**Kick-off: body-powered forearm prosthesis, left arm**

Our dealers are orthopaedic workshops. They want a natural-looking arm for people who have lost the left hand below the elbow and don't want batteries. The wearer works it by moving the opposite shoulder. We expect to sell 300 a year. The works cost should stay under €1,200. Dealers must be able to fit and service it with hand tools.

**It must fit**
- A stump 140 mm long and 67 mm across. Each wearer's stump differs.
- Dealers' stock of hands and wrists: M12 × 1.5 stud on the hand.
- 25 mm harness webbing.

**Size and mass**
- Hand of glove size 7¾, at most 160 mm from wrist joint to fingertips.
- Wrist at most 60 mm thick, so that a shirt cuff closes over it.
- At most 1.1 kg complete.

**Use**
- Opens at least 55 mm between thumb and fingertips.
- Holds a 0.5 kg cup or tool; aim for a 20 N pinch.
- Carries a 3 kg bag on the shut fingers, with the shoulder at rest.
- The shoulder gives 40 mm of travel and, all day, 90 N. Nothing may fail at 174 N.
- The other hand turns the wrist 90° each way. It then stays put against 1 N m, and turning it must not open the grip.

**Abuse and life**
- A 150 N snatch on the shut fingertips breaks nothing.
- A knock across the fingers leaves no bend: 50 N on those that pinch, 30 N on the others.
- One million grips.
- Rain, dust and sweat. Nothing inside the socket may have a nickel finish.

Please come back with a layout, the load cases and an honest list of what falls short.

## Design

**1. What the brief asks of the mechanism**

Three demands shape the hand: a 3 kg bag with the shoulder at rest, 40 mm of travel, and 160 mm of length. The load cases are:
- everyday opening, at 90 N or less on the line
- a hard pull of 174 N
- a 30 N bag
- a 150 N snatch on the shut fingertips
- a 50 N sideways knock, 30 N on ring and little finger

**2. A spring shuts the hand and the shoulder opens it**

If the pull closed the hand, the wearer would have to hold tension for as long as the bag hangs. So a spring closes it and the line opens it. A spring alone would let a heavy bag pry the fingers open, so the shut hand also needs a lock. A ratchet would need a second control to release it. A crank that stops four degrees past dead centre is released by the same pull that opens the hand.

**3. Thumb and fingers both move**

With a fixed thumb, the fingers would have to swing about 45° to open 55 mm, and the skin at the knuckles would stretch with them. Moving both shares the work: 24° for the thumb and 30° for the fingers. A 15 mm drive link turns the thumb. A 30 mm coupling link crosses between the two pivots, so the fingers turn the other way.

Index and middle finger are metal blades and do the pinching. Ring and little finger only follow, on a bow of 2.5 mm spring wire that gives way to a knock.

**4. Pulley and spring against the shoulder**

The cord runs at a radius of 17.7 mm and the pulley turns 98°, which takes 30 mm of line. A plain lever of that length would lose a third of its arm at the ends of its swing, and would need 88 N when open, before any friction.

The spring is 2.2 mm music wire at 7.3 N mm per degree, wound up 42° with the hand shut.
- Open torque: 7.3 × (42 + 98) = 1,020 N mm, or 58 N on the line.
- The shoulder's 90 N gives 1,590 N mm. The rest is for the skins and the cable housing.
- Wire stress when open is about 1,030 MPa, against 1,170 MPa allowed for a million grips when peened.

The pinch is weakest with the pulley turned about 50°, where the spring's 7.3 × (42 + 50) = 672 N mm give an estimated 14 N. Reaching 20 N there takes 960 N mm. This wire would need 82° of preload for it and reach about 1,320 MPa when open, well over what it may bear. I keep the life and miss the pinch, so before release a softer spring of rectangular wire, wound up further, must bring it to 20 N.

A wire 1.8 mm thick and 2.2 mm tall fits between pulley and main plate and gives 6.8 N mm per degree. Wound up 91°, it bears about 1,120 MPa when open and takes 73 N on the line, which leaves only 17 N for the skins and the cable housing. What these two need has to be measured first; then the wire's section and the pulley's radius can be worked out, and the spring's life must be tested.

**5. The lock's load path stays in metal**

A 150 N snatch acts 54 mm from the finger pivot, and the coupling link pushes back at 9.7 mm: 150 × 54 / 9.7 ≈ 840 N. Through the thumb's arms this becomes 840 × 11.75 / 20.2 ≈ 490 N in the drive link.

An acetal pulley alone would let the crank pin tilt under that. A 5 mm crank of 7075 aluminium is therefore sunk into it, and takes the load from the 5 mm crank pin to the bronze bush. Bending in the pin is 490 × 3.15 / 12.3 ≈ 125 MPa. The thumb pin's 4 mm end bears more, 840 × 1.15 / 6.3 ≈ 153 MPa; 303 yields at 190 or above.

Blades, thumb and crank are 7075. At the root of a fingertip's tang, 3.2 × 4 mm, the snatch gives about 240 MPa when two fingers share it. That would nearly use up 6061 (276 MPa); 7075 yields at about 500. The 50 N knock gives 50 × 78 / 13.3 ≈ 290 MPa at the blade's bored hub.

**6. A wrist that holds at any angle**

The hand's stud turns in a greased bronze insert, and the thread is the bearing. A friction washer under the hand plate would loosen as the thread backs off 0.4 mm in a quarter turn. Instead, a screw presses an acetal pad radially on the stud through a rubber spring, with 550 N at any angle.
- Holding torque at a friction of 0.15: 0.5 N m at the pad and 0.9 N m on the thread flanks, so 1.4 N m.
- Resistance to rocking: 550 N × 7.7 mm = 4.2 N m. The bag on a level forearm needs 30 N × 130 mm = 3.9 N m.

The insert is held by three screws and changed from the front. The 42 mm wrist body stays bonded in the forearm.

**7. The line crosses the wrist on its axis**

A cable passing outside the wrist, 25 mm off the axis, would have its crossing point shifted 35 mm by a quarter turn, and could open the hand. The cord therefore runs through the hollow stud. A brass tube turns it at both ends on a 12 mm radius, eight times the cord's diameter.

Behind the wrist a 3/16 inch ball coupling joins the 1.5 mm braided cord to the 2 mm nylon line. The line runs in a stainless housing under the glove to an anchor on the socket, and on to the harness ring.

**8. Forearm: one print per wearer**

The outer wall follows the sound arm and the inner cup follows the stump, with air between them to save mass. Two laminates would need casts and hand lay-up for each arm. At 300 different arms a year and €1,200, I print the shell in PA12 in one piece and paint it. The brim grips above the elbow, so the harness only has to work the hand.

The cable anchor's rivet ends inside the cup. It is brass with plain tin and no nickel layer, on a 316 stainless washer.

**9. Two skins**

A soft silicone inner hand fills out the shape. A 1.4 mm silicone glove covers hand and forearm and keeps out dirt.

**Making**
- *Turned:* wrist body and hand base (6061), hand plate, spindles, pins and finger spacer (303), ferrules (304), bushes and insert (phosphor bronze), exit tube and rivet (brass), pulley and friction pad (acetal). Several are then milled or drilled.
- *Laser-cut:* finger blades, crank and bow keeper (7075), links (S355, zinc plated), cable guide and anchor eye (304). One blade drawing serves both fingers.
- *Chassis plates:* 2.5 mm 5052, which takes the cover plate's joggle.
- *Milled:* thumb lever, in one piece with its hub.
- *Wound or bent:* closing spring, finger bow.
- *Moulded:* glove, inner hand, tip caps.
- *Cut and sewn:* webbing and leather armpit sleeve.
- *Bought:* screws, clips, cord, line, housing, coupling, rings, friction spring.

**Assembly and service**
1. Fit ferrule, anchor, housing and line in the shell. Bond in the wrist body and screw in its insert.
2. Screw the main plate to the hand base. Add spindles, spring and pulley. Wind the pulley up and press in the stop pin. Screw on the cable guide.
3. Lead the cord through the exit tube and screw on the hand plate.
4. Fit middle finger, links, thumb, cover plate and index finger.
5. Turn the eccentric finger spacer to set the pinch. It moves the fingertips about 3.5 mm either way.
6. Pull on the inner hand, hook up the coupling, screw in the hand, set the friction, and draw on the glove.
7. Crimp the line to length on the wearer.

To change a hand, the dealer rolls down the glove, backs off the friction screw, unscrews the hand and lifts the ball from its slot.

**Check against the brief**

| Target | Verdict |
|---|---|
| Hand 160 mm | Met when shut, about 143 mm; open, the fingers reach close to 160 mm, to be measured |
| Wrist 60 mm | Met, about 51 mm over the glove |
| Glove size 7¾ | To be measured on the first moulding |
| Mass 1.1 kg | About 0.9 kg estimated; to be weighed |
| Stump | The cup is made to it; getting in past the tighter brim to be tested on the wearer |
| M12 × 1.5, 25 mm webbing | Thread and webbing width met; a stock hand or wrist must also lead its cord through the middle, and you have yet to tell us which of the dealers' do |
| Opening 55 mm | About 65 mm estimated; to be tested in the skins |
| Hold 0.5 kg | To be tested |
| Pinch 20 N | Missed, about 14 N |
| 3 kg bag | Locked; rocking at the wrist to be tested |
| Travel 40 mm | 30 mm at the pulley; with the stretch of line and harness, to be tested |
| Pull 90 N | 58 N from the spring; skins and friction to be tested |
| 174 N pull | To be tested |
| Wrist 90° each way, grip undisturbed | Thread and cord allow it: a quarter turn draws at most 0.4 mm of cord, 1.2° of the lock's four; the glove's twist to be tested |
| Wrist holds 1 N m | 1.4 N m calculated, but 1 N m needs a friction of at least 0.11; to be tested greased |
| 150 N snatch, 50 N and 30 N knocks | Link pins calculated below yield, blades too if two fingertips share the snatch; bow, thumb lever, finger spacer and spindles (840 + 490 = 1,330 N on the thumb's) must be worked out before release; all to be tested |
| One million grips | To be tested |
| Rain, dust, sweat | To be tested |
| No nickel finish in the socket | Met; the line's crimp sleeve, outside the socket, is nickel-plated |
| Hand tools | Met for fitting, setting and changing the hand; driving out the stop pin to reach the spring has to be tried |
| €1,200 | Not costed, which must be done before release; served by the printed shell, laser-cut flat parts and shared blade |

**Weak spots**
- The lock works only with the hand fully shut, and has no overload release. A wearer whose locked fingers are caught on a moving door or strap could be dragged along, so before any arm goes to a wearer the lock must get a release that lets the hand open well above the bag's 30 N but below the 150 N snatch; its force has to be tested, and it will take up room in the palm. Its place and its spring have yet to be worked out: if it sits in the drive link, it must hold the bag's 100 N or so there, and also the 960 / 7.1 ≈ 135 N of a 20 N pinch, and yield well before the snatch's 490 N. The model still has the 2.2 mm music wire spring and lacks both this release and the softer rectangular-wire spring.
- If one fingertip takes the whole snatch, its tang reaches about 480 MPa, close to yield. It must be widened; 4 mm would bring that to about 310 MPa.
- The hand's own weight uses up most of the wrist's margin against rocking. The friction spring must press harder than 550 N, by an amount to be worked out once the hand is weighed.
- The glove is the only seal at the wrist. If it tears there, water can reach the mechanism, and the steel spring and links rely on grease and zinc. A salt-spray test with a torn glove must settle whether they have to be stainless.
- The line has no adjuster, so a new length means a new crimp.

design.py (build123d, millimetres) builds the pieces and their assembly, and ends with product, the parts list, where each made piece names the folder of its shop programs. Its other words: bodies: what moves as one, the first standing still; joins: how the copies of a body hold; joints: a tree, each at 0 in the pose drawn; holds_by: the pair that keeps a setting, or hand, or load; stops: copies that meet at the end of a range; loops: pins that close a linkage; couples: gears, screws, belts and cables; springs: their two ends; cables: drawn only; order: each copy with the way it comes from, and how far; show: about six seconds of the product at work; stands: false if it is held, hung or bolted down; mounted: what a wall, door or bench holds; slings: cloth or cord fast to two bodies; in_place: wound, tied or threaded where it sits; limbs: a latch, tab or flap that bends as part of its piece; carries: the load of its use; yearly: how many are made in a year; spec: the ratings, loads, sizes and flows of such a product; tools: tool points with their payload. Part 1 of 3:

FILE: design.py
import math

from build123d import *


# A left-hand, body-powered forearm prosthesis, lying on its thumb side. In the arm's own frame x runs from the
# wrist face toward the elbow, +y is the back of the hand and +z the side of the little finger.
ARM_HEIGHT = 46

# ---- Pull line. It crosses the wrist on the axis, so that turning the hand neither draws it nor is undone by it.
# It slants out through the forearm's wall under the glove, and runs on along the palm side
LINE_D, CORD_D = 2, 1.5  # nylon line to the harness; the hand's own braided cord
LINE_ANGLE = 198  # round the arm, from +y toward +z
LINE_RADIUS, LINE_SLOPE = 25, 5.4  # the outer run, carried on to the wrist face
INNER_RUN_X, INNER_SLOPE = 18, 16.5  # where the inner run leaves the axis

# ---- Skin
GLOVE_WALL = 1.4  # 1 or more is left under its creases and lines
GLOVE_PLAY = 0.1
INNER_HAND_WALL = 1.8
# A skin's inside goes round each fold on a wider curve, and lies deeper there by these shares of the wall: at the bottom and the edges of the clefts
# between the fingers, in the web of the thumb, and in a finger's creases
WEB_EXTRA, WEB_EDGE_EXTRA, THUMB_WEB_EXTRA, CREASE_EXTRA = 3.5, 1, 0.9, 0.6
FOLD_WALL = 2  # the shares count up to this wall
SHELL_WALL, CUP_WALL, BRIM_WALL = 3.5, 2.5, 5.2
WRIST_GAP = 0.7  # between hand plate and forearm; a quarter turn inward takes up half of it
GLOVE_EDGE = 196
CUFF_X = -9  # where the inner hand's round cuff begins
# Forearm under the glove: x, y0, y1, z0, z1, rise of the glove over the cable housing
FOREARM = [(WRIST_GAP, -23.5, 23.5, -23.5, 23.5, 0), (12, -23.5, 24, -23.5, 24, 0), (35, -25, 27, -25, 27, 0), (65, -28, 30, -28, 30, 0),
           (92, -30, 33, -31, 33, 0), (122, -33, 37, -34, 37, 3), (160, -37, 41, -38, 41, 6.5), (GLOVE_EDGE, -40, 44, -41, 43, 6.5)]
WALLS_MEET = 212  # the outer wall and the stump's cup are one from here to the brim
# Bare socket: x, y0, y1, z0, z1, dent under the anchor
SOCKET = [(222, -42, 47, -44, 44, 3), (243, -44, 47, -46, 44, 4), (258, -46, 43, -46, 41, 3), (274, -47, 39, -47, 35, 0), (286, -46, 34, -45, 30, 0), (300, -42, 26, -42, 24, 0)]
# x of the scalloped brim at twenty even steps round the arm; the cut-out for the crook of the elbow faces the table
BRIM = (256, 267, 279, 287, 293, 296, 298, 297, 294, 291, 291, 293, 295, 295, 293, 289, 280, 267, 256, 252)
# Inside of the cup that takes the stump: x, radius
STUMP, STUMP_Y, STUMP_CROWN = [(151, 12), (160, 22.5), (185, 30.5), (222, 33.5)], 2, 4
# Palm: x, y0, y1, z0, z1, fullness of the section, hollow of the palm
PALM = [(-20, -28, 25, -30, 26, 2.1, 0), (-41, -27, 30, -38, 34, 2.4, 1), (-64, -22, 36, -40, 39, 2.6, 2), (-79, -11, 36, -41, 38, 2.9, 1), (-86, 6, 34, -40, 37, 3.5, 0)]
WEB_X = -95
# Fingers: z at the root, z at the tip, then x, y and half thickness at the root, the middle joint, the end joint and the pad
FINGERS = {
    "index": (-28.5, -27.5, [(-102, 16, 10), (-117, 11, 9.5), (-132, -9, 8.5), (-135, -27, 7.5)]),
    "middle": (-9.5, -10.5, [(-103, 17, 10), (-118, 12, 9.5), (-132, -9, 8.5), (-135, -27, 7.5)]),
    "ring": (9.5, 7.5, [(-102, 18, 9.5), (-120, 14, 9), (-132, -6, 8), (-130, -21, 7.5)]),
    "little": (27.5, 25.5, [(-101, 22, 9), (-117, 17, 8.5), (-125, -1, 7.5), (-121, -14, 6.5)]),
}
FINGER_HALF_WIDTH = 8.4
# Thumb: x, y, heading, half thickness, half width, roll of the nail away from the table
THUMB_Z = -19
THUMB = [(-59, -23, 46, 22, 18, 0), (-72, -26.5, 28, 14, 15, 0), (-83, -31, 14, 10.5, 12, 0), (-96, -34, 10, 9.5, 10.5, 5), (-109, -35, 5, 10, 11, 15),
         (-119, -36, 3, 9.5, 11.5, 15), (-129, -36, 3, 8, 11.5, 12), (-137, -37, 3, 6.5, 10.5, 12)]
CREASE = 1.5
# Lines of the palm, in x and z: across it under the fingers, from its edge toward the thumb, and round the ball of the thumb
PALM_LINES = [[(-80, 34), (-79, 24), (-81.5, 12), (-85, 2), (-86, -6)], [(-60, 29), (-64.5, 20), (-70, 6)], [(-61, 20), (-56, 15.5), (-48, 13), (-37, 11), (-25, 9.5)]]
ROOT_LINE_X, ROOT_LINE_LENGTH = -99, 11  # a line across the root of each finger
THUMB_WRINKLE = [(-84, -29), (-81.5, -33), (-77, -36.5)]  # over the thumb's middle joint, in x and y
PALM_LINE_RADIUS, PALM_LINE_DEPTH = 1, 0.3
NAIL_RISE = 0.8
NAIL_OVERHANG = 2.5
PINCH_GAP = 0.5  # the finger spacer takes it up, and sets how hard the flat pads press; in the glove's mould a steel leaf lies in it

# ---- Wrist unit
WRIST_RANGE = 90
STUD_D, STUD_PITCH, STUD_LENGTH = 12, 1.5, 20  # prosthetic hand stud M12 x 1.5
STUD_RELIEF_D, STUD_RELIEF, STUD_CHAMFER = 9.8, 3, 1.1
WRIST_D, WRIST_LENGTH, WRIST_CHAMFER = 42, 21, 0.6
WRIST_GROOVES, WRIST_GROOVE_WIDTH, WRIST_GROOVE_DEPTH = (4, 9, 14), 2, 1  # they key the body into the resin
WRIST_HOLLOW_D, WRIST_HOLLOW_DEPTH = 34, 4
WRIST_SEAT_D = 42.6  # in the shell; epoxy fills the rest
# The stud turns in a greased bronze insert, which is changed from the front. Its screws stand unevenly, so that it goes in one way only
INSERT_D, INSERT_LENGTH, INSERT_FLANGE_D, INSERT_FLANGE_T = 16, 19, 32, 2.5
INSERT_RECESS_D, INSERT_LEAD_IN = 32.4, 0.5
INSERT_SCREW_RADIUS, INSERT_SCREW_ANGLES = 11.5, (90, 200, 340)
# A set screw presses a pad on the middle of the stud's thread through a rubber spring. 550 N keep the thread from rocking up to 4.2 N m,
# and give 1.4 N m at any angle with any hand: 0.5 at the pad and 0.9 on the flanks, at a friction of 0.15
FRICTION_AT, FRICTION_ANGLE = 10, 270  # along the wrist body, and round it from +y toward +z
FRICTION_PAD_D, FRICTION_PAD_LENGTH, FRICTION_PAD_CRADLE = 8.3, 4, 1
FRICTION_SPRING_D, FRICTION_SPRING_LENGTH = 8, 3.75  # as it sits, squeezed by a quarter
FRICTION_SCREW_D, FRICTION_SCREW_CORE, FRICTION_SCREW_LENGTH, FRICTION_THREAD, FRICTION_ACCESS_D = 10, 8.5, 10, 11, 10.8
HAND_PLATE_D, HAND_PLATE_T, SPIGOT_D, SPIGOT_LENGTH = 45, 3, 23, 2

# ---- Screws and fits. Fixing screws and nuts get threadlocker; pivots and spring are greased
M3, M3_CORE, M3_CLOSE, M3_CLEAR, M3_HEAD, M3_PITCH = 3, 2.5, 3.1, 3.4, 6.8, 0.5
M3_TAP_DEPTH, M3_DRILL_DEPTH = 7, 9
NUT_HEIGHT = 2.4
M3_WASHER = (7, 3.2, 0.5)  # ISO 7089: outside, hole, thickness
CLIP_GROOVE_D, CLIP_GROOVE_WIDTH, CLIP_D, CLIP_T = 3.2, 0.65, 7, 0.6  # E-clip DIN 6799
RUNNING, SLIP, END_PLAY, LEAD_IN = 0.04, 0.1, 0.15, 0.3
PRESS, PRESS_PIN = 0.04, 0.02  # the link pins and the bush in the acetal pulley are knurled as well

# ---- Hand base and chassis
BASE_END = -16
BASE_NECK_D, BASE_NECK_LENGTH, BASE_LIP_D, BASE_LIP_T = 41, 4, 43, 1.5
BASE_BLOCK_D = 40
BASE_SCREW_RADIUS, BASE_SCREW_ANGLES = 14.5, (33, 147, 213, 327)
BASE_BORE, CORD_WAY, CORD_WAY_WIDTH, CORD_WAY_DEPTH = 8, 5.5, 6, 7.5  # the cord's way runs on past the exit tube's face, so the cord meets nothing before the bell
FOOT_X = -HAND_PLATE_T - BASE_NECK_LENGTH - BASE_LIP_T  # the plates' feet and the cable guide stand on the lip
FOOT_SCREW_X, FOOT_TAP_DEPTH, FOOT_DRILL_DEPTH = -12.4, 6.3, 7.5
MAIN_SCREWS_Y, COVER_SCREWS_Y = (-6.5, 6.5), (-7.5, 6.5)
PLATE_T = 2.5
MAIN_PLATE_Z, COVER_FOOT_Z, COVER_PLATE_Z = 16, -14, -22  # the plates' inner faces
SLOT_SPARE = 5  # degrees at each end of the finger spacer's swing, for setting it
JOGGLE_X, JOGGLE_ANGLE, JOGGLE_RADIUS = -18, 40, 2.5
PULLEY_AT, THUMB_PIVOT, FINGER_PIVOT = Vector(-36, 2), Vector(-57, -8), Vector(-80, 19)
# Outlines: x, y and the corner's radius
MAIN_PLATE = [(FOOT_X, -10.8, 1), (FOOT_X, 10.8, 1), (-46, 13.5, 40), (-89, 29, 5.5), (-82, 11, 6), (-67, 2, 20), (-62, -15, 5), (-36, -10.8, 40)]
COVER_PLATE = [(FOOT_X, -12.5, 1), (FOOT_X, 10.8, 1), (-44, 10.8, 20), (-65, 26.5, 8), (-89, 26.5, 6), (-84, 12, 6), (-70, 2, 20), (-62, -16, 5.5), (-44, -12.5, 20)]
SPINDLE_D, JOURNAL_D = 8, 6
BUSH_D, BUSH_FLANGE_D, BUSH_FLANGE_T = 8, 10, 0.85
BUSH_NOSE_D, THUMB_BUSH_TAIL_D = 7.6, 7.9  # what goes ahead of a bush's pressed shank
THUMB_SPINDLE_BODY = 12  # the rest is journal

# ---- Pulley and closing spring
PULLEY_Z, PULLEY_D, PULLEY_T = -10.7, 38, 10.1
PULLEY_HUB_D, PULLEY_GROOVE_D, PULLEY_GROOVE_WIDTH, GROOVE_Z = 26, 33.9, 3, -3
PULLEY_HUB_CHAMFER = 1
PULLEY_TURN = 98
STOP_D, STOP_LENGTH, STOP_Z = 4, 16, -8.1  # the stop pin points at the axle, below the groove, and ends well short of the crank and of its seats' ends
STOP_GROOVED_D = 4.1  # over the ridges of its grooved half
STOP_CRADLE_D, STOP_CRADLE_DEPTH, STOP_CRADLE_END = 4.1, 1, 12.8  # each end of the notch takes the pin in a half-round seat, 6 long
LINE_STOP_D, LINE_STOP_LENGTH = 4, 5
POCKET_AT, POCKET_ANGLE, POCKET_Z = Vector(-5.5, 12.5), 50, -3.6  # the middle of the wall that the stop bears on, turned about the axle
POCKET_LENGTH, POCKET_WIDTH, POCKET_DEPTH, POCKET_CORNER = 9, 5.6, 9.2, 1.1
LINE_HOLE_D = 1.8
# Music wire, 7.3 N mm a degree: 310 MPa shut and 1030 open, where it may bear 1170 for a million grips as peened. It pinches with 14 N, and takes 58 N to open
SPRING_WIRE, SPRING_RADIUS, SPRING_PITCH, SPRING_KNEE = 2.2, 16, 2.5, 3
SPRING_TURNS, SPRING_PRELOAD = 5, 42  # whole turns; degrees that it is wound up with the hand shut
SPRING_HOLE_D, SPRING_HOLE_MOUTH, SPRING_PLATE_ANGLE, SPRING_PULLEY_ANGLE = 2.5, 4.4, 180, 65
SPRING_TOP_LEG, SPRING_BOTTOM_LEG = 2, 7.5
GUIDE_T, GUIDE_WIDTH, GUIDE_GAP, GUIDE_WRAP = 1, 8, 0.4, 45  # the strip that keeps a slack cord in the groove; the thumb's bush takes over where it ends

# ---- Exit tube: it lines the hollow stud, and turns the cord on a radius of eight diameters at both ends
EXIT_TUBE_D, EXIT_TUBE_BORE, EXIT_HEAD_D, EXIT_HEAD_LENGTH = 5, 2.6, 10, 4.5
EXIT_BELL_RADIUS, EXIT_FRONT_BELL, EXIT_REAR_BELL = 12, 7.5, 3.5
CORD_LEAVES = 301  # where the cord leaves the pulley

# ---- Linkage
CRANK, CRANK_ANGLE = 8, -96  # four degrees past dead centre: the shut hand is locked
LOCK_SQUEEZE = 0.2  # degrees that the soft tips give as the crank passes dead centre
DRIVE_LINK, COUPLING_LINK, LINK_T, LINK_RIM, LINK_WAIST = 15, 30, 2, 1.7, 4.6
THUMB_TAIL, THUMB_ARM, THUMB_ARM_ANGLE, FINGER_TAIL = 24, 12, 195, 9.7
PIN_D, PIN_SHOULDER, PIN_COLLAR, PIN_END = 4, 1, 2, 0.9
THUMB_PIN_SHANK_D = 6  # it bears the 840 N of a pull of 150 N on the locked fingertips
# A metal crank, sunk in the pulley, takes the lock's 490 N from the pin straight to the bush (125 MPa in the pin). The pin's end reaches on into the acetal, and takes only its torque
CRANK_T, CRANK_HUB_RADIUS, CRANK_EYE_RADIUS, CRANK_PLAY = 5, 6.5, 4.5, 0.3
CRANK_PIN_D, CRANK_PIN_SHANK, CRANK_HOLE_DEPTH, REAMER_STOCK = 5, 14, 15, 0.2
SPACER_D, SPACER_JOURNAL_D, SPACER_STUDS, SPACER_THREAD = 6, 5, (7, 11.5), 4  # studs on the side of the index and of the middle finger
SPACER_ECCENTRIC, SPACER_FLATS, SPACER_FLAT_LENGTH = 0.5, 5, 5  # turning the spacer moves the fingertips 3.5 either way

# ---- Digits
BLADE_T = 4
MIDDLE_Z, INDEX_Z = FINGERS["middle"][1], FINGERS["index"][1]
# Centre lines from the pivot on: x, y, half width
FINGER_LINE = [(*tuple(FINGER_PIVOT)[:2], 6.5), (-96, 15.3, 3.1), (-117.5, 12, 3.7), (-132, -9, 3)]
THUMB_LINE = [(*tuple(THUMB_PIVOT)[:2], 7), (-76, -28, 5), (-100, -34.5, 4), (-115.5, -35.8, 3)]
FINGER_TIP_HEADING, THUMB_TIP_HEADING = 260.5, 183
FINGER_TAIL_RADIUS, THUMB_TAIL_RADIUS, BLADE_FILLET, TANG_FILLET = 6, 5.2, 4, 3.2
# The thumb's hub reaches past the plane of both links, and its bush on past the pulley: 3 MPa in a grip, 17 MPa with 150 N on the locked fingertips
THUMB_HUB_D, THUMB_HUB_LENGTH, THUMB_HUB_FILLET = 12, 9.5, 0.5
FINGER_CAP_START, THUMB_CAP_START, CAP_TRIM = 9.1, 3.5, 0.5
TANG_WIDTH, FINGER_TANG, THUMB_TANG = 3.2, 9, 13.5
# The bow that takes ring and little finger along with the middle finger: hard stainless spring wire, which comes back from 30 N on a pad
BOW_WIRE, BOW_BEND, BOW_FOOT = 2.5, 5, 17  # its foot reaches so far from the finger spacer, past both sides of the spindle
BOW_GRIP = 3  # degrees that its U is bent further than it sits round the keeper's boss
KEEPER_RADIUS, KEEPER_REACH, KEEPER_T, KEEPER_GROOVE_WIDTH, KEEPER_GROOVE_DEPTH = 8, 7, 4, 2.7, 2.55
BOW_KNEE_X = {"ring": -89, "little": -91}
BOW_BORES = (5, 3.4, 2.4, 1.4)  # radii of the inner hand's way for the wire, from the finger's root to its pad

# ---- The soft hand's own frame: from the web between thumb and index finger, along the plane in which they meet
GRIP_AT, GRIP_ANGLE = (-76, -8.2), 22

# ---- Cuff of the inner hand
CUFF_D, CUFF_RING_BORE, CUFF_RING_CORD, CUFF_RING_X = 46.6, 44.8, 1.5, -4.6  # the ring is drawn as it sits, stretched by a tenth
CUFF_FILLET = 0.5

# ---- Line guide in the forearm, and the coupling that slides in it; lengths along the inner run
# To part them: roll the glove down, unscrew the hand, draw it out until the coupling shows at the wrist, and lift the ball from its slot
DUCT_D, DUCT_BORE, DUCT_START, DUCT_NECK_D, DUCT_NECK, DUCT_MOUTH = 11, 7.3, 6, 4.4, 4, 1
COUPLING_AT, RECEIVER_D, RECEIVER_LENGTH, RECEIVER_NOSE, RECEIVER_ROOM, RECEIVER_SOCKET = 7, 6.4, 24, 1, 10, 9
BALL_D, BALL_AT, BALL_SHANK_D, BALL_SHANK, BALL_BORE = 4.8, 3.6, 2.6, 7, 1.6
KNOT_D, KNOT_LENGTH, KNOT_AT = 4.4, 6, 1  # the cord's knot lies in a cone in the back of the ball, from this far behind its centre

# ---- Cable housing and anchor; lengths along the line
HOUSING_D, HOUSING_BORE, HOUSING_PITCH, HOUSING_RIB = 4.5, 2.4, 1.5, 0.3
HOUSING_BEND = 120
FRONT_FERRULE, REAR_ANCHOR = 80, 254  # the ferrules' outer ends; the front one lies in the line guide
FERRULE_D, FERRULE_LENGTH, FERRULE_SEAT, FERRULE_BORE, FERRULE_HOLE, FERRULE_NOSE = 7, 14, 10, 4.6, 2.6, 0.6
FERRULE_BELL_RADIUS, FERRULE_BELL = 6, 3.6  # the line may leave it at 35 degrees without meeting an edge
EYE_D, EYE_T, EYE_REACH, EYE_NECK, EYE_FILLET, EYE_CORNER = 17, 2, 30, 8, 6, 1
RIVET_D, RIVET_HOLE, RIVET_HEAD_D, RIVET_HEAD_T, RIVET_TAIL_D, RIVET_TAIL_T = 4, 4.3, 14, 1.1, 6, 1.2
RIVET_HEAD_ROUND = 0.8
RIVET_PAD_D, RIVET_PAD_T, RIVET_RECESS_D = 16, 5.6, 9.8
M4_WASHER = (9, 4.3, 0.8)  # under the rivet's tail, which lies sunk in the socket's wall
LINE_START, LINE_KINK = 200, 3
CRIMP_AT, CRIMP_LENGTH, CRIMP_WALL = 36, 14, 0.6  # from the rear anchor
CRIMP_FLARE, CRIMP_FLARE_LENGTH = 0.5, 1.2
LOOP_AT, LOOP_RADIUS = 63, 3

# ---- Harness
RING_D, RING_WIRE, RING_ROLL, RING_LOOP_ANGLE, RING_STRAP_ANGLE = 23, 2.5, -73, 48, 85
STRAP_WIDTH, STRAP_T = 25, 1.2
STRAP_NECK = 9  # the webbing gathers in the ring, and is cut narrower there
PAD_WIDTH, PAD_T = 29, 1.2
SEAM_INSET, SEAM_WIDTH, SEAM_DEPTH = 4.5, 0.8, 0.3  # the stitches lie in a groove along each edge of the armpit sleeve
# One length of webbing as it lies, fold by fold: step from the last fold, skew of the crease, angle, and the length that it bends over
RING_FOLD = (15, -15, 180, 9)
RING_TAIL = [(14, -3, 37, 4), (7, 0, 35, 3)]
CONTROL_STRAP = [(20, -19, -73, 6), (38, 58, 94, 8), (32, 1, 22, 3), (6, 4, 25, 4), (16, 33, -96, 7), (32, -19, 78, 17), (34, 41, -72, 7),
                 (20, 8, 32, 8), (34, 55, -132, 13), (31, 27, 3, 4), (20, -18, -36, 11), (36, -3, 78, 30), (33, 36, -46, 10), (35, -28, -59, 14),
                 (41, -35, -114, 46), (42, -43, -33, 13), (42, -5, 38, 6), (10, 3, 48, 7), (21, -29, 189, 14), (32, -59, -11, 6), (26, -50, 57, 14),
                 (36, 18, 91, 7), (17, -23, -48, 4), (17, 21, -98, 6), (10, 0, 0, 0)]
ARMPIT_LOOP = [(14, -27, 16, 10), (22, -20, 13, 12), (38, -55, -22, 10), (25, -42, -24, 9), (34, -2, -77, 22), (29, 2, -12, 16), (30, -11, -30, 33),
               (33, 6, -9, 20), (38, 22, -8, 41), (42, 3, 4, 19), (33, -1, -14, 23), (13, 0, 0, 0)]
RETURN_STRAP = [(21, -17, -110, 15), (31, 29, -176, 17), (32, 22, -165, 33), (27, 7, 20, 8), (40, 37, 74, 7), (39, -45, -51, 15), (28, -38, -25, 8),
                (20, 7, -53, 3), (18, -19, 69, 17), (29, -21, 30, 25), (25, -21, -31, 16), (21, -37, -38, 9), (23, -5, 80, 14), (15, 8, 6, 5),
                (11, 16, -79, 10), (14, 8, -29, 11), (16, 0, 0, 0)]
STRAP = RING_TAIL + [RING_FOLD] + CONTROL_STRAP + ARMPIT_LOOP + RETURN_STRAP


# ======== Free-form skins


class Net:
    """The control net of a smooth skin: rings of points joined by quads, which may branch. Each quad gives one bicubic face."""

    def __init__(self):
        self.points, self.quads = [], []

    def ring(self, points):
        self.points += points
        return list(range(len(self.points) - len(points), len(self.points)))

    def grow(self, loop, sections):
        """Lofts on from a loop through the sections, and gives all the rings."""
        rings = [loop]
        for points in sections:
            a, b = rings[-1], self.ring(points)
            self.quads += [(a[k - 1], a[k], b[k], b[k - 1]) for k in range(len(a))]
            rings.append(b)
        return rings

    def cut_out(self, rings, first, last):
        """Opens the skin between these rings, from column first to last, and gives the loop round the opening."""
        inside = {r[k] for r in rings for k in range(first, last + 1)}
        self.quads = [q for q in self.quads if not inside.issuperset(q)]
        return rings[0][first:last] + [r[last] for r in rings[:-1]] + rings[-1][last:first:-1] + [r[first] for r in rings[:0:-1]]

    def cap(self, loop, crown):
        """Closes a loop with a dome that rises by the vector crown."""
        n, p, grid = len(loop) // 4, self.points, {}
        for k in range(n):
            grid.update({(k, 0): loop[k], (n, k): loop[n + k], (n - k, n): loop[2 * n + k], (0, n - k): loop[3 * n + k]})
        for i in range(1, n):
            for j in range(1, n):
                s, t = i / n, j / n
                edges = p[grid[0, j]] * (1 - s) + p[grid[n, j]] * s + p[grid[i, 0]] * (1 - t) + p[grid[i, n]] * t
                corners = (p[grid[0, 0]] * (1 - s) + p[grid[n, 0]] * s) * (1 - t) + (p[grid[0, n]] * (1 - s) + p[grid[n, n]] * s) * t
                grid[i, j], = self.ring([edges - corners + crown * math.sqrt(16 * s * (1 - s) * t * (1 - t))])
        self.quads += [(grid[i, j], grid[i + 1, j], grid[i + 1, j + 1], grid[i, j + 1]) for i in range(n) for j in range(n)]

    def normals(self):
        """The inward normal at each point."""
        p, sums = self.points, {}
        for q in self.quads:
            normal = (p[q[2]] - p[q[0]]).cross(p[q[3]] - p[q[1]]).normalized()
            for k in q:
                sums[k] = sums.get(k, Vector()) + normal
        return {k: v.normalized() for k, v in sums.items()}

    def inset(self, points, wall, rim=()):
        """Moves these points inward by a wall; those of the rim stay in their plane."""
        inward = self.normals()
        for k in set(points) & set(inward):
            self.points[k] += Vector(0 if k in rim else inward[k].X, inward[k].Y, inward[k].Z).normalized() * wall

    def poles(self):
        """Four by four Bezier poles for each quad, and four for each open edge."""
        p, turns = self.points, [q[k:] + q[:k] for q in self.quads for k in range(4)]
        sides, fans = {t[:2] for t in turns}, {}
        after = {a: b for a, b in sides if (b, a) not in sides}
        before = {b: a for a, b in after.items()}
        for t in turns:
            fans.setdefault(t[0], []).append(t[:2])
        weight = {a: 4 if a in after else len(fan) for a, fan in fans.items()}
        left = {(a, b): (p[a] * weight[a] + (p[b] + p[d]) * 2 + p[c]) / (weight[a] + 5) for a, b, c, d in turns}
        right = {(a, d): left[a, b] for a, b, c, d in turns}
        corner = {a: (p[a] * 4 + p[after[a]] + p[before[a]]) / 6 if a in after else sum((left[s] for s in fan), Vector()) / len(fan) for a, fan in fans.items()}

        def edge(a, b):
            return (left[a, b] + right[a, b]) / 2 if (a, b) in left and (a, b) in right else (p[a] * 2 + p[b]) / 3

        patches = [[[corner[a], edge(a, d), edge(d, a), corner[d]], [edge(a, b), left[a, b], left[d, a], edge(d, c)],
                    [edge(b, a), left[b, c], left[c, d], edge(c, d)], [corner[b], edge(b, c), edge(c, b), corner[c]]] for a, b, c, d in self.quads]
        return patches, [[corner[a], edge(a, b), edge(b, a), corner[b]] for a, b in after.items()]


def skin_solid(*nets):
    """The solid that these skins bound, closed by a flat face where they are open."""
    faces, rim = [], []
    for net in nets:
        patches, open_edges = net.poles()
        faces += [Face.make_bezier_surface(poles) for poles in patches]
        rim += [Edge.make_bezier(*poles) for poles in open_edges]
    if rim:
        outer, *inner = sorted(Wire.combine(rim), key=lambda wire: -wire.length)
        faces.append(Face(outer, inner))
    return Solid(Shell(faces))


def swell(count):
    """A smooth ring of so many control points comes out smaller than they stand, by this factor."""
    return 3 / (2 + math.cos(2 * math.pi / count))


def arm_ring(x, y0, y1, z0, z1, fullness=2, hollow=0, ridge=0):
    """Twenty points round the arm, the fifth on the back of the hand. A ridge (or dent) lies under the pull line."""
    points = []
    for k in range(20):
        angle = 18 * (k - 4)
        u, v = math.cos(math.radians(angle)), math.sin(math.radians(angle))
        r = swell(20) / (abs(u) ** fullness + abs(v) ** fullness) ** (1 / fullness)
        lift = ridge * {0: 1.2, 18: 0.6, 36: 0.1}.get(abs(angle - LINE_ANGLE), 0)
        points.append(Vector(x, (y0 + y1) / 2 + ((y1 - y0) / 2 * r + lift) * u + hollow * max(-u, 0) ** 8, (z0 + z1) / 2 + ((z1 - z0) / 2 * r + lift) * v))
    return points


def grown(row, by):
    x, y0, y1, z0, z1 = row[:5]
    return x, y0 - by, y1 + by, z0 - by, z1 + by


def digit_ring(centre, heading, back, pad, width, count=8, roll=0):
    """A section of a finger or thumb. Heading 0 points along -x and 90 along -y; back and pad are its half thicknesses."""
    ahead = Vector(-math.cos(math.radians(heading)), -math.sin(math.radians(heading)), 0)
    side = Vector(0, 0, 1).rotate(Axis((0, 0, 0), ahead), roll)
    turns = [math.radians(360 * k / count - 45) for k in range(count)]
    return [Vector(centre) + (ahead.cross(side) * math.cos(t) * (back if math.cos(t) > 0 else pad) + side * math.sin(t) * width) * swell(count) for t in turns]


def bones(name):
    """A finger's joints, the directions of its three bones, and their headings."""
    z_root, z_tip, joints = FINGERS[name]
    spots = [Vector(x, y, z_root + (z_tip - z_root) * k / 3) for k, (x, y, _) in enumerate(joints)]
    ways = [(b - a).normalized() for a, b in zip(spots, spots[1:])]
    return spots, ways, [math.degrees(math.atan2(-w.Y, -w.X)) for w in ways]


def finger_rings(name, wall, crease):
    spots, ways, headings = bones(name)
    r = [joint[2] - wall for joint in FINGERS[name][2]]
    w = [min(v + 0.3, FINGER_HALF_WIDTH - wall) for v in r]
    rows = [(spots[0], headings[0] / 2, r[0], r[0] - crease / 2, w[0]),
            (spots[0] + ways[0] * 3, headings[0], r[0], r[0] + crease / 5, w[0])]
    for k, step in ((1, 3.5), (2, 2.5)):
        bend = (headings[k] - headings[k - 1]) / 2
        rows += [(spots[k] - ways[k - 1] * step, headings[k - 1] + bend * 0.4, r[k], r[k] + crease / 5, w[k]),
                 (spots[k], headings[k - 1] + bend, r[k], r[k] - crease - CREASE_EXTRA * wall, w[k] - crease / 5),
                 (spots[k] + ways[k] * step, headings[k] - bend * 0.4, r[k] - 0.3, r[k] + crease / 5, w[k]),
                 ((spots[k] + spots[k + 1]) / 2, headings[k], (r[k] + r[k + 1]) / 2 - 0.3, (r[k] + r[k + 1]) / 2 + 0.3, (w[k] + w[k + 1]) / 2)]
    rows += [(spots[3] - ways[2] * wall / 4, headings[2], r[3] - 0.7, r[3], w[3] - 0.3),
             (spots[3] + ways[2] * (5.5 - wall * 0.8), headings[2], r[3] - 2 + wall / 4, r[3] - 3 + wall / 3, r[3] - 2 + wall / 4)]
    return [digit_ring(*row) for row in rows]


def bow_bore_rings(name):
    """The way for the wire in a passive finger, which narrows to a socket in its pad."""
    spots, ways, headings = bones(name)
    rows = [(spots[0], headings[0] / 2, BOW_BORES[0])]
    for k, (way, heading) in enumerate(zip(ways, headings)):
        rows += [(spots[k] + way * 4, heading, BOW_BORES[k] * 0.7 + BOW_BORES[k + 1] * 0.3), (spots[k + 1] - way * 2 * (k < 2), heading, BOW_BORES[k + 1])]
    return [digit_ring(spot, heading, r, r, r) for spot, heading, r in rows]


def thumb_rings(wall):
    cuts = [0, 0] + [wall] * 5 + [wall * 0.7]
    return [digit_ring((x + wall * 0.8 * (x == THUMB[-1][0]), y, THUMB_Z), heading, t - cut, t - cut, w - cut, 12, 180 + roll)
            for (x, y, heading, t, w, roll), cut in zip(THUMB, cuts)]


def close_digit(net, name, tube, wall):
    """Closes a digit's end, and flattens its pad where it meets the others. Gives the way that it points."""
    if name == "thumb":
        ahead, crown, side, pad = Vector(-1, 0, 0), 3.5, -1, tube[-2][6:11] + tube[-1][6:11]
    else:
        ahead, crown, side, pad = bones(name)[1][2], 2.5, 1, [] if name in BOW_KNEE_X else tube[-2][4:7] + tube[-1][3:]
    first, across = len(net.points), Plane(GRIP).y_dir * side
    net.cap(tube[-1], ahead * (crown - wall / 4))
    for k in [*tube[-2], *tube[-1], *range(first, len(net.points))]:
        beyond = max(wall, PINCH_GAP / 2) - (net.points[k] - GRIP.position).dot(across)
        net.points[k] += across * (beyond if k in pad else max(beyond, 0))
    return ahead


def web_rings():
    """The section where the palm divides, and the three points at the bottom of the clefts between the fingers."""
    roots = [(z, *joints[0][1:]) for z, _, joints in FINGERS.values()]
    back, front, middle = [], [], []
    for k in range(9):
        z, y, r = (sum(v) / 2 for v in zip(roots[min(k // 2, 3)], roots[max((k - 1) // 2, 0)]))
        out = {0: -1, 8: 1}.get(k, 0)
        back.append(Vector(WEB_X, y + 2 + r * (1.2 if k % 2 else 0.9), z + out * r * 0.85))
        front.append(Vector(WEB_X + 1, y + 1 - r * (1.2 if k % 2 else 0.85), z + out * r * 0.85))
        middle.append(Vector(WEB_X - 2 + 2 * abs(out), y + 1, z + out * r * 1.1))
    return back + middle[8:] + front[::-1] + middle[:1], middle[2:8:2]


def add_nail(net, rings, columns, ahead):
    """Raises the last quads on the back of a digit into a nail, whose free edge stands over the tip."""
    inward, block = net.normals(), [ring[:columns + 1] for ring in rings]
    centre = sum((net.points[k] for row in block for k in row), Vector()) / (len(block) * (columns + 1))
    forward = {k: max(i - 1, 0) for i, row in enumerate(block) for k in row}

    def spot(k, size, rise, overhang):
        return centre + (net.points[k] - centre) * size - inward[k] * (rise + (1 - size) * 1.5) + ahead * overhang * forward[k]

    loop = net.cut_out(rings, 0, columns)
    edge = net.grow(loop, [[spot(k, 0.88, -0.2, 0) for k in loop], [spot(k, 0.88, NAIL_RISE * 0.7, NAIL_OVERHANG) for k in loop]])[-1]
    top = net.grow(edge, [[spot(k, 0.78, NAIL_RISE * 1.2, NAIL_OVERHANG) for k in loop]])[-1]
    new = dict(zip(loop, top)) | {k: net.ring([spot(k, 0.8, NAIL_RISE, 0)])[0] for k in forward if k not in loop}
    net.quads += [(new[a[k]], new[a[k + 1]], new[b[k + 1]], new[b[k]]) for a, b in zip(block, block[1:]) for k in range(columns)]


def hand_net(sleeve, wall=0, hollow=False):
    """The hand's skin from the rings of its sleeve on, lying a wall under the glove's outside. The hollow for the mechanism has no creases."""
    net = Net()
    ring, clefts = web_rings()
    rings = net.grow(net.ring(sleeve[0]), sleeve[1:] + [arm_ring(*row) for row in PALM] + [ring])
    web = rings[-1]
    between = [web[19], *net.ring(clefts), web[9]]
    thumb = thumb_rings(wall)
    ball = net.grow(net.cut_out(rings[-6:-2], 14, 17), thumb[:2])
    palm = range(len(net.points))
    tubes = {"thumb": net.grow(ball[-1], thumb[2:])}
    for k, name in enumerate(FINGERS):
        root = web[2 * k:2 * k + 3] + [between[k + 1]] + web[16 - 2 * k:19 - 2 * k] + [between[k]]
        tubes[name] = net.grow(root, bow_bore_rings(name) if hollow and name in BOW_KNEE_X else finger_rings(name, wall, 0 if hollow else CREASE))
    aheads = {name: close_digit(net, name, tube, wall) for name, tube in tubes.items()}
    net.inset(palm, wall, rings[0])
    fold = min(wall, FOLD_WALL)
    for k in between[1:-1]:
        net.points[k] += Vector(WEB_EXTRA * fold, 0, 0)
    net.inset(web[2:8:2] + web[12:18:2], WEB_EDGE_EXTRA * fold)
    net.inset(ball[1][6:11] + ball[2][6:11], THUMB_WEB_EXTRA * (fold - FOLD_WALL))  # outward: the thumb's lever lies close behind
    if not wall:
        for name, tube in tubes.items():
            add_nail(net, tube[-3:], len(tube[-1]) // 4, aheads[name])
    return net


def glove_net(wall=0):
    rows = [(CUFF_X, *FOREARM[0][1:])] + FOREARM
    return hand_net([arm_ring(*grown(row, GLOVE_WALL + GLOVE_PLAY), ridge=row[5]) for row in rows[::-1]], wall)


def inner_hand_net(hollow=False):
    sleeve = [arm_ring(*grown((CUFF_X, *FOREARM[0][1:]), GLOVE_WALL + GLOVE_PLAY))]
    if hollow:
        return hand_net(sleeve, GLOVE_WALL + GLOVE_PLAY + INNER_HAND_WALL, hollow)
    return hand_net(sleeve, GLOVE_WALL + GLOVE_PLAY)


def cap_net(name):
    """The last of a digit's hollow in the inner hand."""
    net, wall = Net(), GLOVE_WALL + GLOVE_PLAY + INNER_HAND_WALL
    sections = (thumb_rings(wall) if name == "thumb" else finger_rings(name, wall, 0))[-3:]
    close_digit(net, name, net.grow(net.ring(sections[0]), sections[1:]), wall)
    return net


def socket_rings(wall):
    """Rings of the bare socket, a wall under its outside. They close up toward the brim."""
    rows = [arm_ring(*grown(row, -wall), ridge=-row[5]) for row in SOCKET]
    start, rings = SOCKET[0][0], []
    for share in (0, 0.28, 0.5, 0.7, 0.88, 1):
        ring = []
        for k, brim in enumerate(BRIM):
            x = start + share * (brim - start)
            a, b = next((a[k], b[k]) for a, b in zip(rows, rows[1:]) if x <= b[k].X)
            ring.append(a + (b - a) * ((x - a.X) / (b.X - a.X)))
        rings.append(ring)
    return rings


def rolled_brim(outside, inside):
    """The rings of a wall that runs out to the brim, turns round a rounded edge and comes back."""
    def near(rings):
        return [b + (a - b).normalized() * 1.5 for a, b in zip(*rings[-2:])]

    return outside[:-1] + [near(outside), outside[-1], inside[-1], near(inside)] + inside[-2::-1]


def forearm_rings(wall):
    """The wall is thicker round the wrist body."""
    return [arm_ring(*grown(row, -wall - (wall > 0) * 2 * (row[0] < WRIST_LENGTH))) for row in FOREARM]


def stump_rings(wall):
    """Rings of the stump's cup from its end on, a wall outside the stump."""
    return [arm_ring(*grown((x - wall * (k == 0), STUMP_Y - r, STUMP_Y + r, -r, r), wall * (0.5 if k == 0 else 1))) for k, (x, r) in enumerate(STUMP)]


def cupped_net(rings):
    net = Net()
    net.cap(net.grow(net.ring(rings[0]), rings[1:])[-1], Vector(-STUMP_CROWN, 0, 0))
    return net


def shell_net():
    """From the wrist along the outside, round the brim and down into the cup."""
    return cupped_net(rolled_brim(forearm_rings(0) + socket_rings(0), stump_rings(0) + socket_rings(BRIM_WALL)[1:]))


def hollow_net(thinner=0):
    """The room between the outer wall and the cup, which is open at the wrist."""
    def cut_short(rings, last):
        return rings + [[a + (b - a) * ((WALLS_MEET - a.X) / (b.X - a.X)) for a, b in zip(rings[-1], last)]]

    *cup, last = stump_rings(CUP_WALL)
    wall = SHELL_WALL - thinner
    return cupped_net(rolled_brim(cut_short(forearm_rings(wall), socket_rings(wall)[0]), cut_short(cup, last)))


# ======== Layout


def polar(centre, radius, angle):
    return Vector(centre) + Vector(radius, 0).rotate(Axis.Z, angle)


def bearing(a, b):
    return math.degrees(math.atan2(b.Y - a.Y, b.X - a.X))


def meet(a, arm, b, link, side):
    """Where an arm about a and a link from b are pinned together."""
    apart = (b - a).length
    return polar(a, arm, bearing(a, b) + side * math.degrees(math.acos((arm ** 2 + apart ** 2 - link ** 2) / (2 * arm * apart))))


def linkage(turn):
    """Crank pin, thumb's tail pin, thumb's arm pin and finger spacer, with the pulley turned from shut."""
    cranks = [polar(PULLEY_AT, CRANK, CRANK_ANGLE + t) for t in (0, turn)]
    shut, tail = (meet(THUMB_PIVOT, THUMB_TAIL, crank, DRIVE_LINK, -1) for crank in cranks)
    arm = polar(THUMB_PIVOT, THUMB_ARM, THUMB_ARM_ANGLE + bearing(THUMB_PIVOT, tail) - bearing(THUMB_PIVOT, shut))
    return cranks[1], tail, arm, meet(FINGER_PIVOT, FINGER_TAIL, arm, COUPLING_LINK, 1)


CRANK_PIN, TAIL_PIN, ARM_PIN, SPACER_AT = linkage(0)
_, TAIL_OPEN, _, SPACER_OPEN = linkage(PULLEY_TURN)
THUMB_RANGE = bearing(THUMB_PIVOT, TAIL_OPEN) - bearing(THUMB_PIVOT, TAIL_PIN)
FINGER_RANGE = bearing(FINGER_PIVOT, SPACER_AT) - bearing(FINGER_PIVOT, SPACER_OPEN)
PULLEY_LINE_RADIUS = (PULLEY_GROOVE_D + CORD_D) / 2
LINE_TRAVEL = math.radians(PULLEY_TURN) * PULLEY_LINE_RADIUS
THUMB_BOTTOM, THUMB_TOP = THUMB_Z - BLADE_T / 2, THUMB_Z + BLADE_T / 2
LINK_Z = THUMB_TOP + PIN_COLLAR + END_PLAY
PULLEY_HEIGHT = MAIN_PLATE_Z - END_PLAY - BUSH_FLANGE_T - PULLEY_Z
BASE_LENGTH = -BASE_END - HAND_PLATE_T
BASE_SCREWS = [polar((0, 0), BASE_SCREW_RADIUS, a) for a in BASE_SCREW_ANGLES]  # y, z
INSERT_SCREWS = [polar((0, 0), INSERT_SCREW_RADIUS, a) for a in INSERT_SCREW_ANGLES]
SPRING_LEG_RADIUS = math.hypot(SPRING_RADIUS, SPRING_KNEE)
SPRING_LEG_LEAD = math.degrees(math.atan2(SPRING_KNEE, SPRING_RADIUS))
SPRING_WRAP = 360 * SPRING_TURNS + (SPRING_PULLEY_ANGLE - SPRING_PLATE_ANGLE) % 360 - 2 * SPRING_LEG_LEAD
SPACER_HEADING = bearing(FINGER_PIVOT, SPACER_AT)
STUD_AT = polar(SPACER_AT, SPACER_ECCENTRIC, SPACER_HEADING)  # the spacer's own axis; SPACER_AT is its journal's
CRANK_AT, SPRING_LEG_AT = polar((0, 0), CRANK, CRANK_ANGLE), polar((0, 0), SPRING_LEG_RADIUS, SPRING_PULLEY_ANGLE)
CLIP_GROOVE_AT = PIN_COLLAR + LINK_T + 2 * END_PLAY
PIN_LENGTH = CLIP_GROOVE_AT + CLIP_GROOVE_WIDTH + PIN_END
RING_RADIUS = (RING_D - RING_WIRE) / 2
ANCHOR_DROP = FERRULE_D / 2 + EYE_T
GUIDE_RADIUS = PULLEY_D / 2 + GUIDE_GAP
GUIDE_Y = PULLEY_AT.Y - GUIDE_RADIUS  # the base's flat on the palm side
GUIDE_FOOT, GUIDE_TANGENT = FOOT_X - FOOT_SCREW_X, PULLEY_AT.X - FOOT_SCREW_X
SPRING_Z = (MAIN_PLATE_Z + PULLEY_Z + PULLEY_T) / 2
CORD_OFF_PULLEY = polar(PULLEY_AT, PULLEY_LINE_RADIUS, CORD_LEAVES) + Vector(0, 0, GROOVE_Z)
CORD_SIDE = math.degrees(math.atan2(CORD_OFF_PULLEY.Z, CORD_OFF_PULLEY.Y))  # round the arm
EXIT_HEAD_X = -HAND_PLATE_T - SPIGOT_LENGTH
EXIT_TUBE_LENGTH = STUD_LENGTH - EXIT_HEAD_X
FRICTION_SPRING_AT = STUD_D / 2 - FRICTION_PAD_CRADLE + FRICTION_PAD_LENGTH
KEEPER_Z = MIDDLE_Z + BLADE_T / 2
BOW_Z = KEEPER_Z + BOW_WIRE / 2
STUD_REACH = FINGER_TAIL + SPACER_ECCENTRIC  # from the finger spindle
SPINDLE_ROOM = SPINDLE_D / 2 + END_PLAY

ARM = Pos(0, 0, ARM_HEIGHT)
TOWARD_ELBOW, FLIP = Rot(0, 90, 0), Rot(180, 0, 0)
ACROSS = Location(Plane.YZ)  # x, y, z of a round piece to y, z, x of the arm
WRIST = Pos(WRIST_GAP, 0, 0) * ACROSS
LINE_PLANE = Rot(LINE_ANGLE - 90, 0, 0)
LINE = LINE_PLANE * Pos(0, 0, LINE_RADIUS) * Rot(0, -LINE_SLOPE, 0)  # x along the line, z away from the arm
INNER_RUN = LINE_PLANE * Pos(INNER_RUN_X, 0, 0) * Rot(0, -INNER_SLOPE, 0)
ANCHOR = LINE * Pos(REAR_ANCHOR, 0, 0) * Rot(0, 0, 180)  # x toward the rivet
FRICTION = Pos(0, 0, FRICTION_AT) * Rot(0, 0, FRICTION_ANGLE) * TOWARD_ELBOW  # in the wrist body, z away from the stud
POCKET = Rot(0, 0, POCKET_ANGLE) * Pos(POCKET_AT)  # in the pulley, x along the line stop
BARE_LINE = Pos(REAR_ANCHOR - 1, 0, 0) * Rot(0, LINE_KINK, 0) * Rot(RING_ROLL, 0, 0)
RING = LINE * BARE_LINE * Pos(polar((LOOP_AT, 0, LINE_D / 2), RING_RADIUS, RING_LOOP_ANGLE))
GRIP = Pos(*GRIP_AT) * Rot(0, 0, GRIP_ANGLE)
LOW = (Align.CENTER, Align.CENTER, Align.MIN)
HIGH = (Align.CENTER, Align.CENTER, Align.MAX)


def at(point, z):
    return Pos(point.X, point.Y, z)


def digit_tip(line, heading, start):
    """Where a digit's cap begins; x points along the tip."""
    return Pos(polar(line[-1][:2], start, heading)) * Rot(0, 0, heading)


FINGER_TIP = digit_tip(FINGER_LINE, FINGER_TIP_HEADING, FINGER_CAP_START)
THUMB_TIP = digit_tip(THUMB_LINE, THUMB_TIP_HEADING, THUMB_CAP_START)


# ======== Sketches and cutters that several pieces share


def rounded_outline(corners, origin=Vector()):
    with BuildSketch() as sketch:
        Polygon(*[Vector(x, y) - origin for x, y, _ in corners], align=None)
        for x, y, radius in corners:
            fillet(sketch.vertices().sort_by_distance(Vector(x, y) - origin)[0], radius)
    return sketch.sketch


def bars(*chains, blend=0):
    """Tapered bars with round ends through chains of (point, radius), blended where they meet."""
    with BuildSketch() as sketch:
        for chain in chains:
            for (a, ra), (b, rb) in zip(chain, chain[1:]):
                way, spread = bearing(a, b), math.degrees(math.acos((ra - rb) / (b - a).length))
                with BuildLine():
                    near = ThreePointArc(polar(a, ra, way + spread), polar(a, -ra, way), polar(a, ra, way - spread))
                    far = ThreePointArc(polar(b, rb, way - spread), polar(b, rb, way), polar(b, rb, way + spread))
                    Line(near @ 1, far @ 0)
                    Line(far @ 1, near @ 0)
                make_face()
        if blend:
            edges = sketch.wire().order_edges()
            corners = [a @ 1 for a, b in zip(edges, [*edges[1:], edges[0]]) if (a % 1).get_angle(b % 0) > 2]
            fillet([sketch.vertices().sort_by_distance(p)[0] for p in corners], blend)
    return sketch.sketch


def turned(profile):
    """A solid of revolution about z from (radius, z) points."""
    with BuildPart() as part:
        with BuildSketch(Plane.XZ):
            Polygon(*profile, align=None)
        revolve(axis=Axis.Z)
    return part.part


def blind_hole(d, length, core, depth):
    """A tapped or reamed hole, down from z = 0; the drill goes deeper and leaves its point."""
    return turned([(0, 0), (d / 2, 0), (d / 2, -length), (core / 2, -length), (core / 2, -depth), (0, -depth - core / 2 / math.tan(math.radians(59)))])


def drilled_hole(d, depth):
    return turned([(0, 0), (d / 2, 0), (d / 2, -depth), (0, -depth - d / 2 / math.tan(math.radians(59)))])


def tapped_hole(thread=M3_TAP_DEPTH, depth=M3_DRILL_DEPTH):
    return blind_hole(M3, thread, M3_CORE, depth)


def lead_in(d, size=LEAD_IN):
    """The chamfer at the mouth of a bore, down from z = 0."""
    return turned([(0, 0), (d / 2 + size, 0), (0, -d / 2 - size)])


def bell_mouth(bore, radius, length):
    """The flare that leads a line into a bore, down from z = 0."""
    with BuildPart() as bell:
        with BuildSketch(Plane.XZ):
            Rectangle(bore / 2 + radius, length, align=(Align.MIN, Align.MAX))
            with Locations((bore / 2 + radius, -length)):
                Circle(radius, mode=Mode.SUBTRACT)
        revolve(axis=Axis.Z)
    return bell.part


def bent_rod(path, d):
    with BuildPart() as rod:
        with BuildSketch(Plane(path @ 0, z_dir=path % 0)):
            Circle(d / 2)
        sweep(path=path)
    return rod.part


# ======== Soft parts and forearm


def lined(skin):
    """Cuts the lines of the palm, the fingers' roots and the thumb into a skin; they run out at both ends."""
    lines = [([(x, -HAND_PLATE_D, z) for x, z in line], Axis.Y) for line in PALM_LINES]
    lines += [([(ROOT_LINE_X, 0, z + side * ROOT_LINE_LENGTH / 2) for side in (-1, 1)], Axis.Y) for z, *_ in FINGERS.values()]
    lines.append(([(x, y, 0) for x, y in THUMB_WRINKLE], Axis.Z))
    lifts, grooves = [PALM_LINE_RADIUS + PALM_LINE_DEPTH * (1 if k in (0, 8) else -1) for k in range(9)], []
    for points, onto in lines:
        plan = Edge.make_spline([Vector(p) for p in points])
        starts = [plan @ (k / 8) for k in range(9)]
        spots = [min(skin.find_intersection_points(Axis(p, onto.direction)), key=lambda hit: (hit[0] - p).length) for p in starts]
        grooves.append(bent_rod(Edge.make_spline([spot + normal * lift for (spot, normal), lift in zip(spots, lifts)]), 2 * PALM_LINE_RADIUS))
    with BuildPart() as part:
        add(skin, clean=False)
        add(grooves, mode=Mode.SUBTRACT, clean=False)
    return part.part


def make_glove():
    """Cosmetic glove, size 7 3/4, with nails, creases and lines; its sleeve is cut off square."""
    with BuildPart() as glove, Locations(GRIP.inverse()):
        add(lined(skin_solid(glove_net(), glove_net(GLOVE_WALL))), clean=False)
    return glove.part


def cuff_profile():
    """The inner hand's cuff in radius and x. Its step hooks behind the base's lip, and the ring lies in a shallow round groove, clear of the step."""
    end, step, bore = -HAND_PLATE_T - END_PLAY, -HAND_PLATE_T - BASE_NECK_LENGTH + END_PLAY, BASE_LIP_D / 2 + 0.2
    with BuildSketch(Plane.XZ) as profile:
        Polygon((CUFF_D / 2, CUFF_X), (CUFF_D / 2, end), (BASE_NECK_D / 2, end), (BASE_NECK_D / 2, step), (bore, step), (bore, CUFF_X), align=None)
        fillet(profile.vertices().sort_by_distance((bore, step))[0], CUFF_FILLET)
        with Locations(((CUFF_RING_BORE + CUFF_RING_CORD) / 2, CUFF_RING_X)):
            Circle(CUFF_RING_CORD / 2, mode=Mode.SUBTRACT)
    return profile.sketch


def cuff():
    with BuildPart() as ring:
        revolve(cuff_profile(), Axis.Z)
    return ring.part


def make_inner_hand():
    """Soft shell over the mechanism; the blades, the thumb and the bow slip into its five digits"""
    with BuildPart() as hand, Locations(GRIP.inverse()):
        add(skin_solid(inner_hand_net(), inner_hand_net(hollow=True)), clean=False)
        add(ACROSS * cuff(), clean=False)
    return hand.part

def rod(place, d, start, end):
    """A cylinder along the x of this place."""
    return place * Solid.make_cylinder(d / 2, end - start, Plane.YZ.offset(start))


def make_forearm_shell():
    """Double-walled forearm: the outer wall follows the wearer's sound arm, and the cup takes the stump and grips above the elbow."""
    pad = ANCHOR * Pos(EYE_REACH, 0, -ANCHOR_DROP) * TOWARD_ELBOW  # x into the wall
    neck = FRONT_FERRULE - DUCT_NECK
    with BuildPart() as shell:
        add(skin_solid(shell_net(), hollow_net()), clean=False)
        # Seat of the anchor
        add(rod(pad, RIVET_PAD_D, 0, SHELL_WALL), clean=False)
        add([rod(pad, RIVET_HOLE, -1, RIVET_PAD_T + 1), rod(pad, RIVET_RECESS_D, RIVET_PAD_T, RIVET_PAD_T + BRIM_WALL)], mode=Mode.SUBTRACT, clean=False)
        # Line guide: the coupling slides in its front part, and the ferrule bears on its neck
        add(rod(INNER_RUN, DUCT_D, DUCT_START, GLOVE_EDGE) & skin_solid(hollow_net(SHELL_WALL / 2)), clean=False)
        bore = [(0, DUCT_START - 1), (DUCT_BORE / 2 + DUCT_MOUTH + 1, DUCT_START - 1), (DUCT_BORE / 2, DUCT_START + DUCT_MOUTH), (DUCT_BORE / 2, neck), (DUCT_NECK_D / 2, neck),
                (DUCT_NECK_D / 2, FRONT_FERRULE), (DUCT_BORE / 2, FRONT_FERRULE), (DUCT_BORE / 2, GLOVE_EDGE), (0, GLOVE_EDGE)]
        add(INNER_RUN * TOWARD_ELBOW * turned(bore), mode=Mode.SUBTRACT, clean=False)
        # Seat of the wrist body, and the way to its friction screw
        add(rod(Pos(), WRIST_SEAT_D, 0, WRIST_GAP + WRIST_LENGTH), mode=Mode.SUBTRACT, clean=False)
        add(WRIST * FRICTION * Solid.make_cylinder(FRICTION_ACCESS_D / 2, WRIST_D), mode=Mode.SUBTRACT, clean=False)
    return shell.part


# ======== Wrist


def make_wrist_body():
    """It stays in the forearm for good, and nothing runs in it."""
    with BuildPart() as body:
        Cylinder(WRIST_D / 2, WRIST_LENGTH, align=LOW)
        chamfer(body.edges().filter_by(GeomType.CIRCLE), WRIST_CHAMFER)
        with BuildSketch(Plane.XZ):
            with Locations(*[(WRIST_D / 2, z) for z in WRIST_GROOVES]):
                Rectangle(WRIST_GROOVE_DEPTH, WRIST_GROOVE_WIDTH, align=(Align.MAX, Align.MIN))
        revolve(axis=Axis.Z, mode=Mode.SUBTRACT)
        with Locations((0, 0, WRIST_LENGTH)):
            Cylinder(WRIST_HOLLOW_D / 2, WRIST_HOLLOW_DEPTH, align=HIGH, mode=Mode.SUBTRACT)
        with Locations(FLIP):
            CounterBoreHole(INSERT_D / 2, INSERT_RECESS_D / 2, INSERT_FLANGE_T)
        with Locations(Pos(0, 0, INSERT_FLANGE_T) * FLIP):
            add(lead_in(INSERT_D, INSERT_LEAD_IN), mode=Mode.SUBTRACT)
        with Locations(*[at(p, INSERT_FLANGE_T) * FLIP for p in INSERT_SCREWS]):
            add(tapped_hole(), mode=Mode.SUBTRACT)
        with Locations(FRICTION * Pos(0, 0, WRIST_D / 2)):
            Cylinder(FRICTION_SCREW_CORE / 2, WRIST_D / 2, align=HIGH, mode=Mode.SUBTRACT)
            Cylinder(FRICTION_SCREW_D / 2, FRICTION_THREAD, align=HIGH, mode=Mode.SUBTRACT)
    return body.part


def make_wrist_insert():
    """Any M12 x 1.5 hand is screwed home in it, and backed off a quarter turn or more until it lines up with the arm."""
    with BuildPart() as insert:
        Cylinder((INSERT_D - RUNNING) / 2, INSERT_LENGTH, align=LOW)
        Cylinder(INSERT_FLANGE_D / 2, INSERT_FLANGE_T, align=LOW)
        rounds = insert.edges().filter_by(GeomType.CIRCLE).group_by(Axis.Z)
        chamfer([rounds[1].sort_by(SortBy.RADIUS)[-1], *rounds[-1]], LEAD_IN)
        Hole(STUD_D / 2)
        with Locations(FLIP):
            add(lead_in(STUD_D), mode=Mode.SUBTRACT)
        with Locations(*[Pos(p) * FLIP for p in INSERT_SCREWS]):
            CounterSinkHole(M3_CLEAR / 2, M3_HEAD / 2, INSERT_FLANGE_T, 90)
        # The friction pad reaches the stud through its wall
        with Locations(FRICTION):
            Cylinder(FRICTION_SCREW_CORE / 2, INSERT_D, align=LOW, mode=Mode.SUBTRACT)
    return insert.part


def make_friction_pad():
    """Its cradle beds into the stud's thread."""
    with BuildPart() as pad:
        Cylinder(FRICTION_PAD_D / 2, FRICTION_PAD_LENGTH, align=LOW)
        with Locations((0, 0, FRICTION_PAD_CRADLE - STUD_D / 2)):
            Cylinder(STUD_D / 2, STUD_D, rotation=(0, 90, 0), mode=Mode.SUBTRACT)
    return pad.part


def make_hand_plate():
    with BuildPart() as plate:
        Cylinder(HAND_PLATE_D / 2, HAND_PLATE_T, align=HIGH)
        Cylinder(STUD_RELIEF_D / 2, STUD_RELIEF, align=LOW)
        with Locations((0, 0, STUD_RELIEF)):
            Cylinder(STUD_D / 2, STUD_LENGTH - STUD_RELIEF, align=LOW)
        rounds = plate.edges().filter_by(GeomType.CIRCLE).group_by(Axis.Z)
        chamfer(rounds[-1], STUD_CHAMFER)
        chamfer(plate.edges().filter_by(GeomType.CIRCLE).group_by(Axis.Z)[1].sort_by(SortBy.RADIUS)[-1], LEAD_IN)
        with Locations((0, 0, -HAND_PLATE_T)):
            Cylinder((SPIGOT_D - RUNNING) / 2, SPIGOT_LENGTH, align=HIGH)
        chamfer(plate.edges().filter_by(GeomType.CIRCLE).sort_by(Axis.Z)[0], LEAD_IN)
        with Locations(Pos(0, 0, EXIT_HEAD_X) * FLIP):
            Hole(EXIT_TUBE_D / 2)
            add(lead_in(EXIT_TUBE_D), mode=Mode.SUBTRACT)
        with Locations(*BASE_SCREWS):
            CounterSinkHole(M3_CLEAR / 2, M3_HEAD / 2, HAND_PLATE_T, 90)
    return plate.part


def make_exit_tube():
    """Its head is shut in between base and hand plate; z = 0 lies under the head."""
    with BuildPart() as tube:
        Cylinder((EXIT_TUBE_D - SLIP) / 2, EXIT_TUBE_LENGTH, align=LOW)
        Cylinder((EXIT_HEAD_D - SLIP) / 2, EXIT_HEAD_LENGTH, align=HIGH)
        Hole(EXIT_TUBE_BORE / 2)
        add([Pos(0, 0, -EXIT_HEAD_LENGTH) * FLIP * bell_mouth(EXIT_TUBE_BORE, EXIT_BELL_RADIUS, EXIT_FRONT_BELL),
             Pos(0, 0, EXIT_TUBE_LENGTH) * bell_mouth(EXIT_TUBE_BORE, EXIT_BELL_RADIUS, EXIT_REAR_BELL)], mode=Mode.SUBTRACT)
    return tube.part


# ======== Chassis


def base_block():
    """Outline of the base's block in y and z: its flats take the two plates and the cable guide."""
    with BuildSketch() as block:
        Circle(BASE_BLOCK_D / 2)
        with Locations((GUIDE_Y, COVER_FOOT_Z)):
            Rectangle(BASE_BLOCK_D, MAIN_PLATE_Z - COVER_FOOT_Z, align=Align.MIN, mode=Mode.INTERSECT)
    return block.sketch


def cord_way():
    with BuildSketch() as slot, Locations(polar((0, 0), CORD_WAY / 2, CORD_SIDE)):
        SlotCenterToCenter(CORD_WAY, CORD_WAY_WIDTH, rotation=CORD_SIDE)
    return slot.sketch


# The tapped holes in the base's flats; z points out of each
FOOT_HOLES = [Location((y, z, FOOT_SCREW_X + HAND_PLATE_T), turn) for y, z, turn in (
    *[(y, MAIN_PLATE_Z, (-90, 0, 0)) for y in MAIN_SCREWS_Y], *[(y, COVER_FOOT_Z, (90, 0, 0)) for y in COVER_SCREWS_Y], (GUIDE_Y, GROOVE_Z, (0, -90, 0)))]
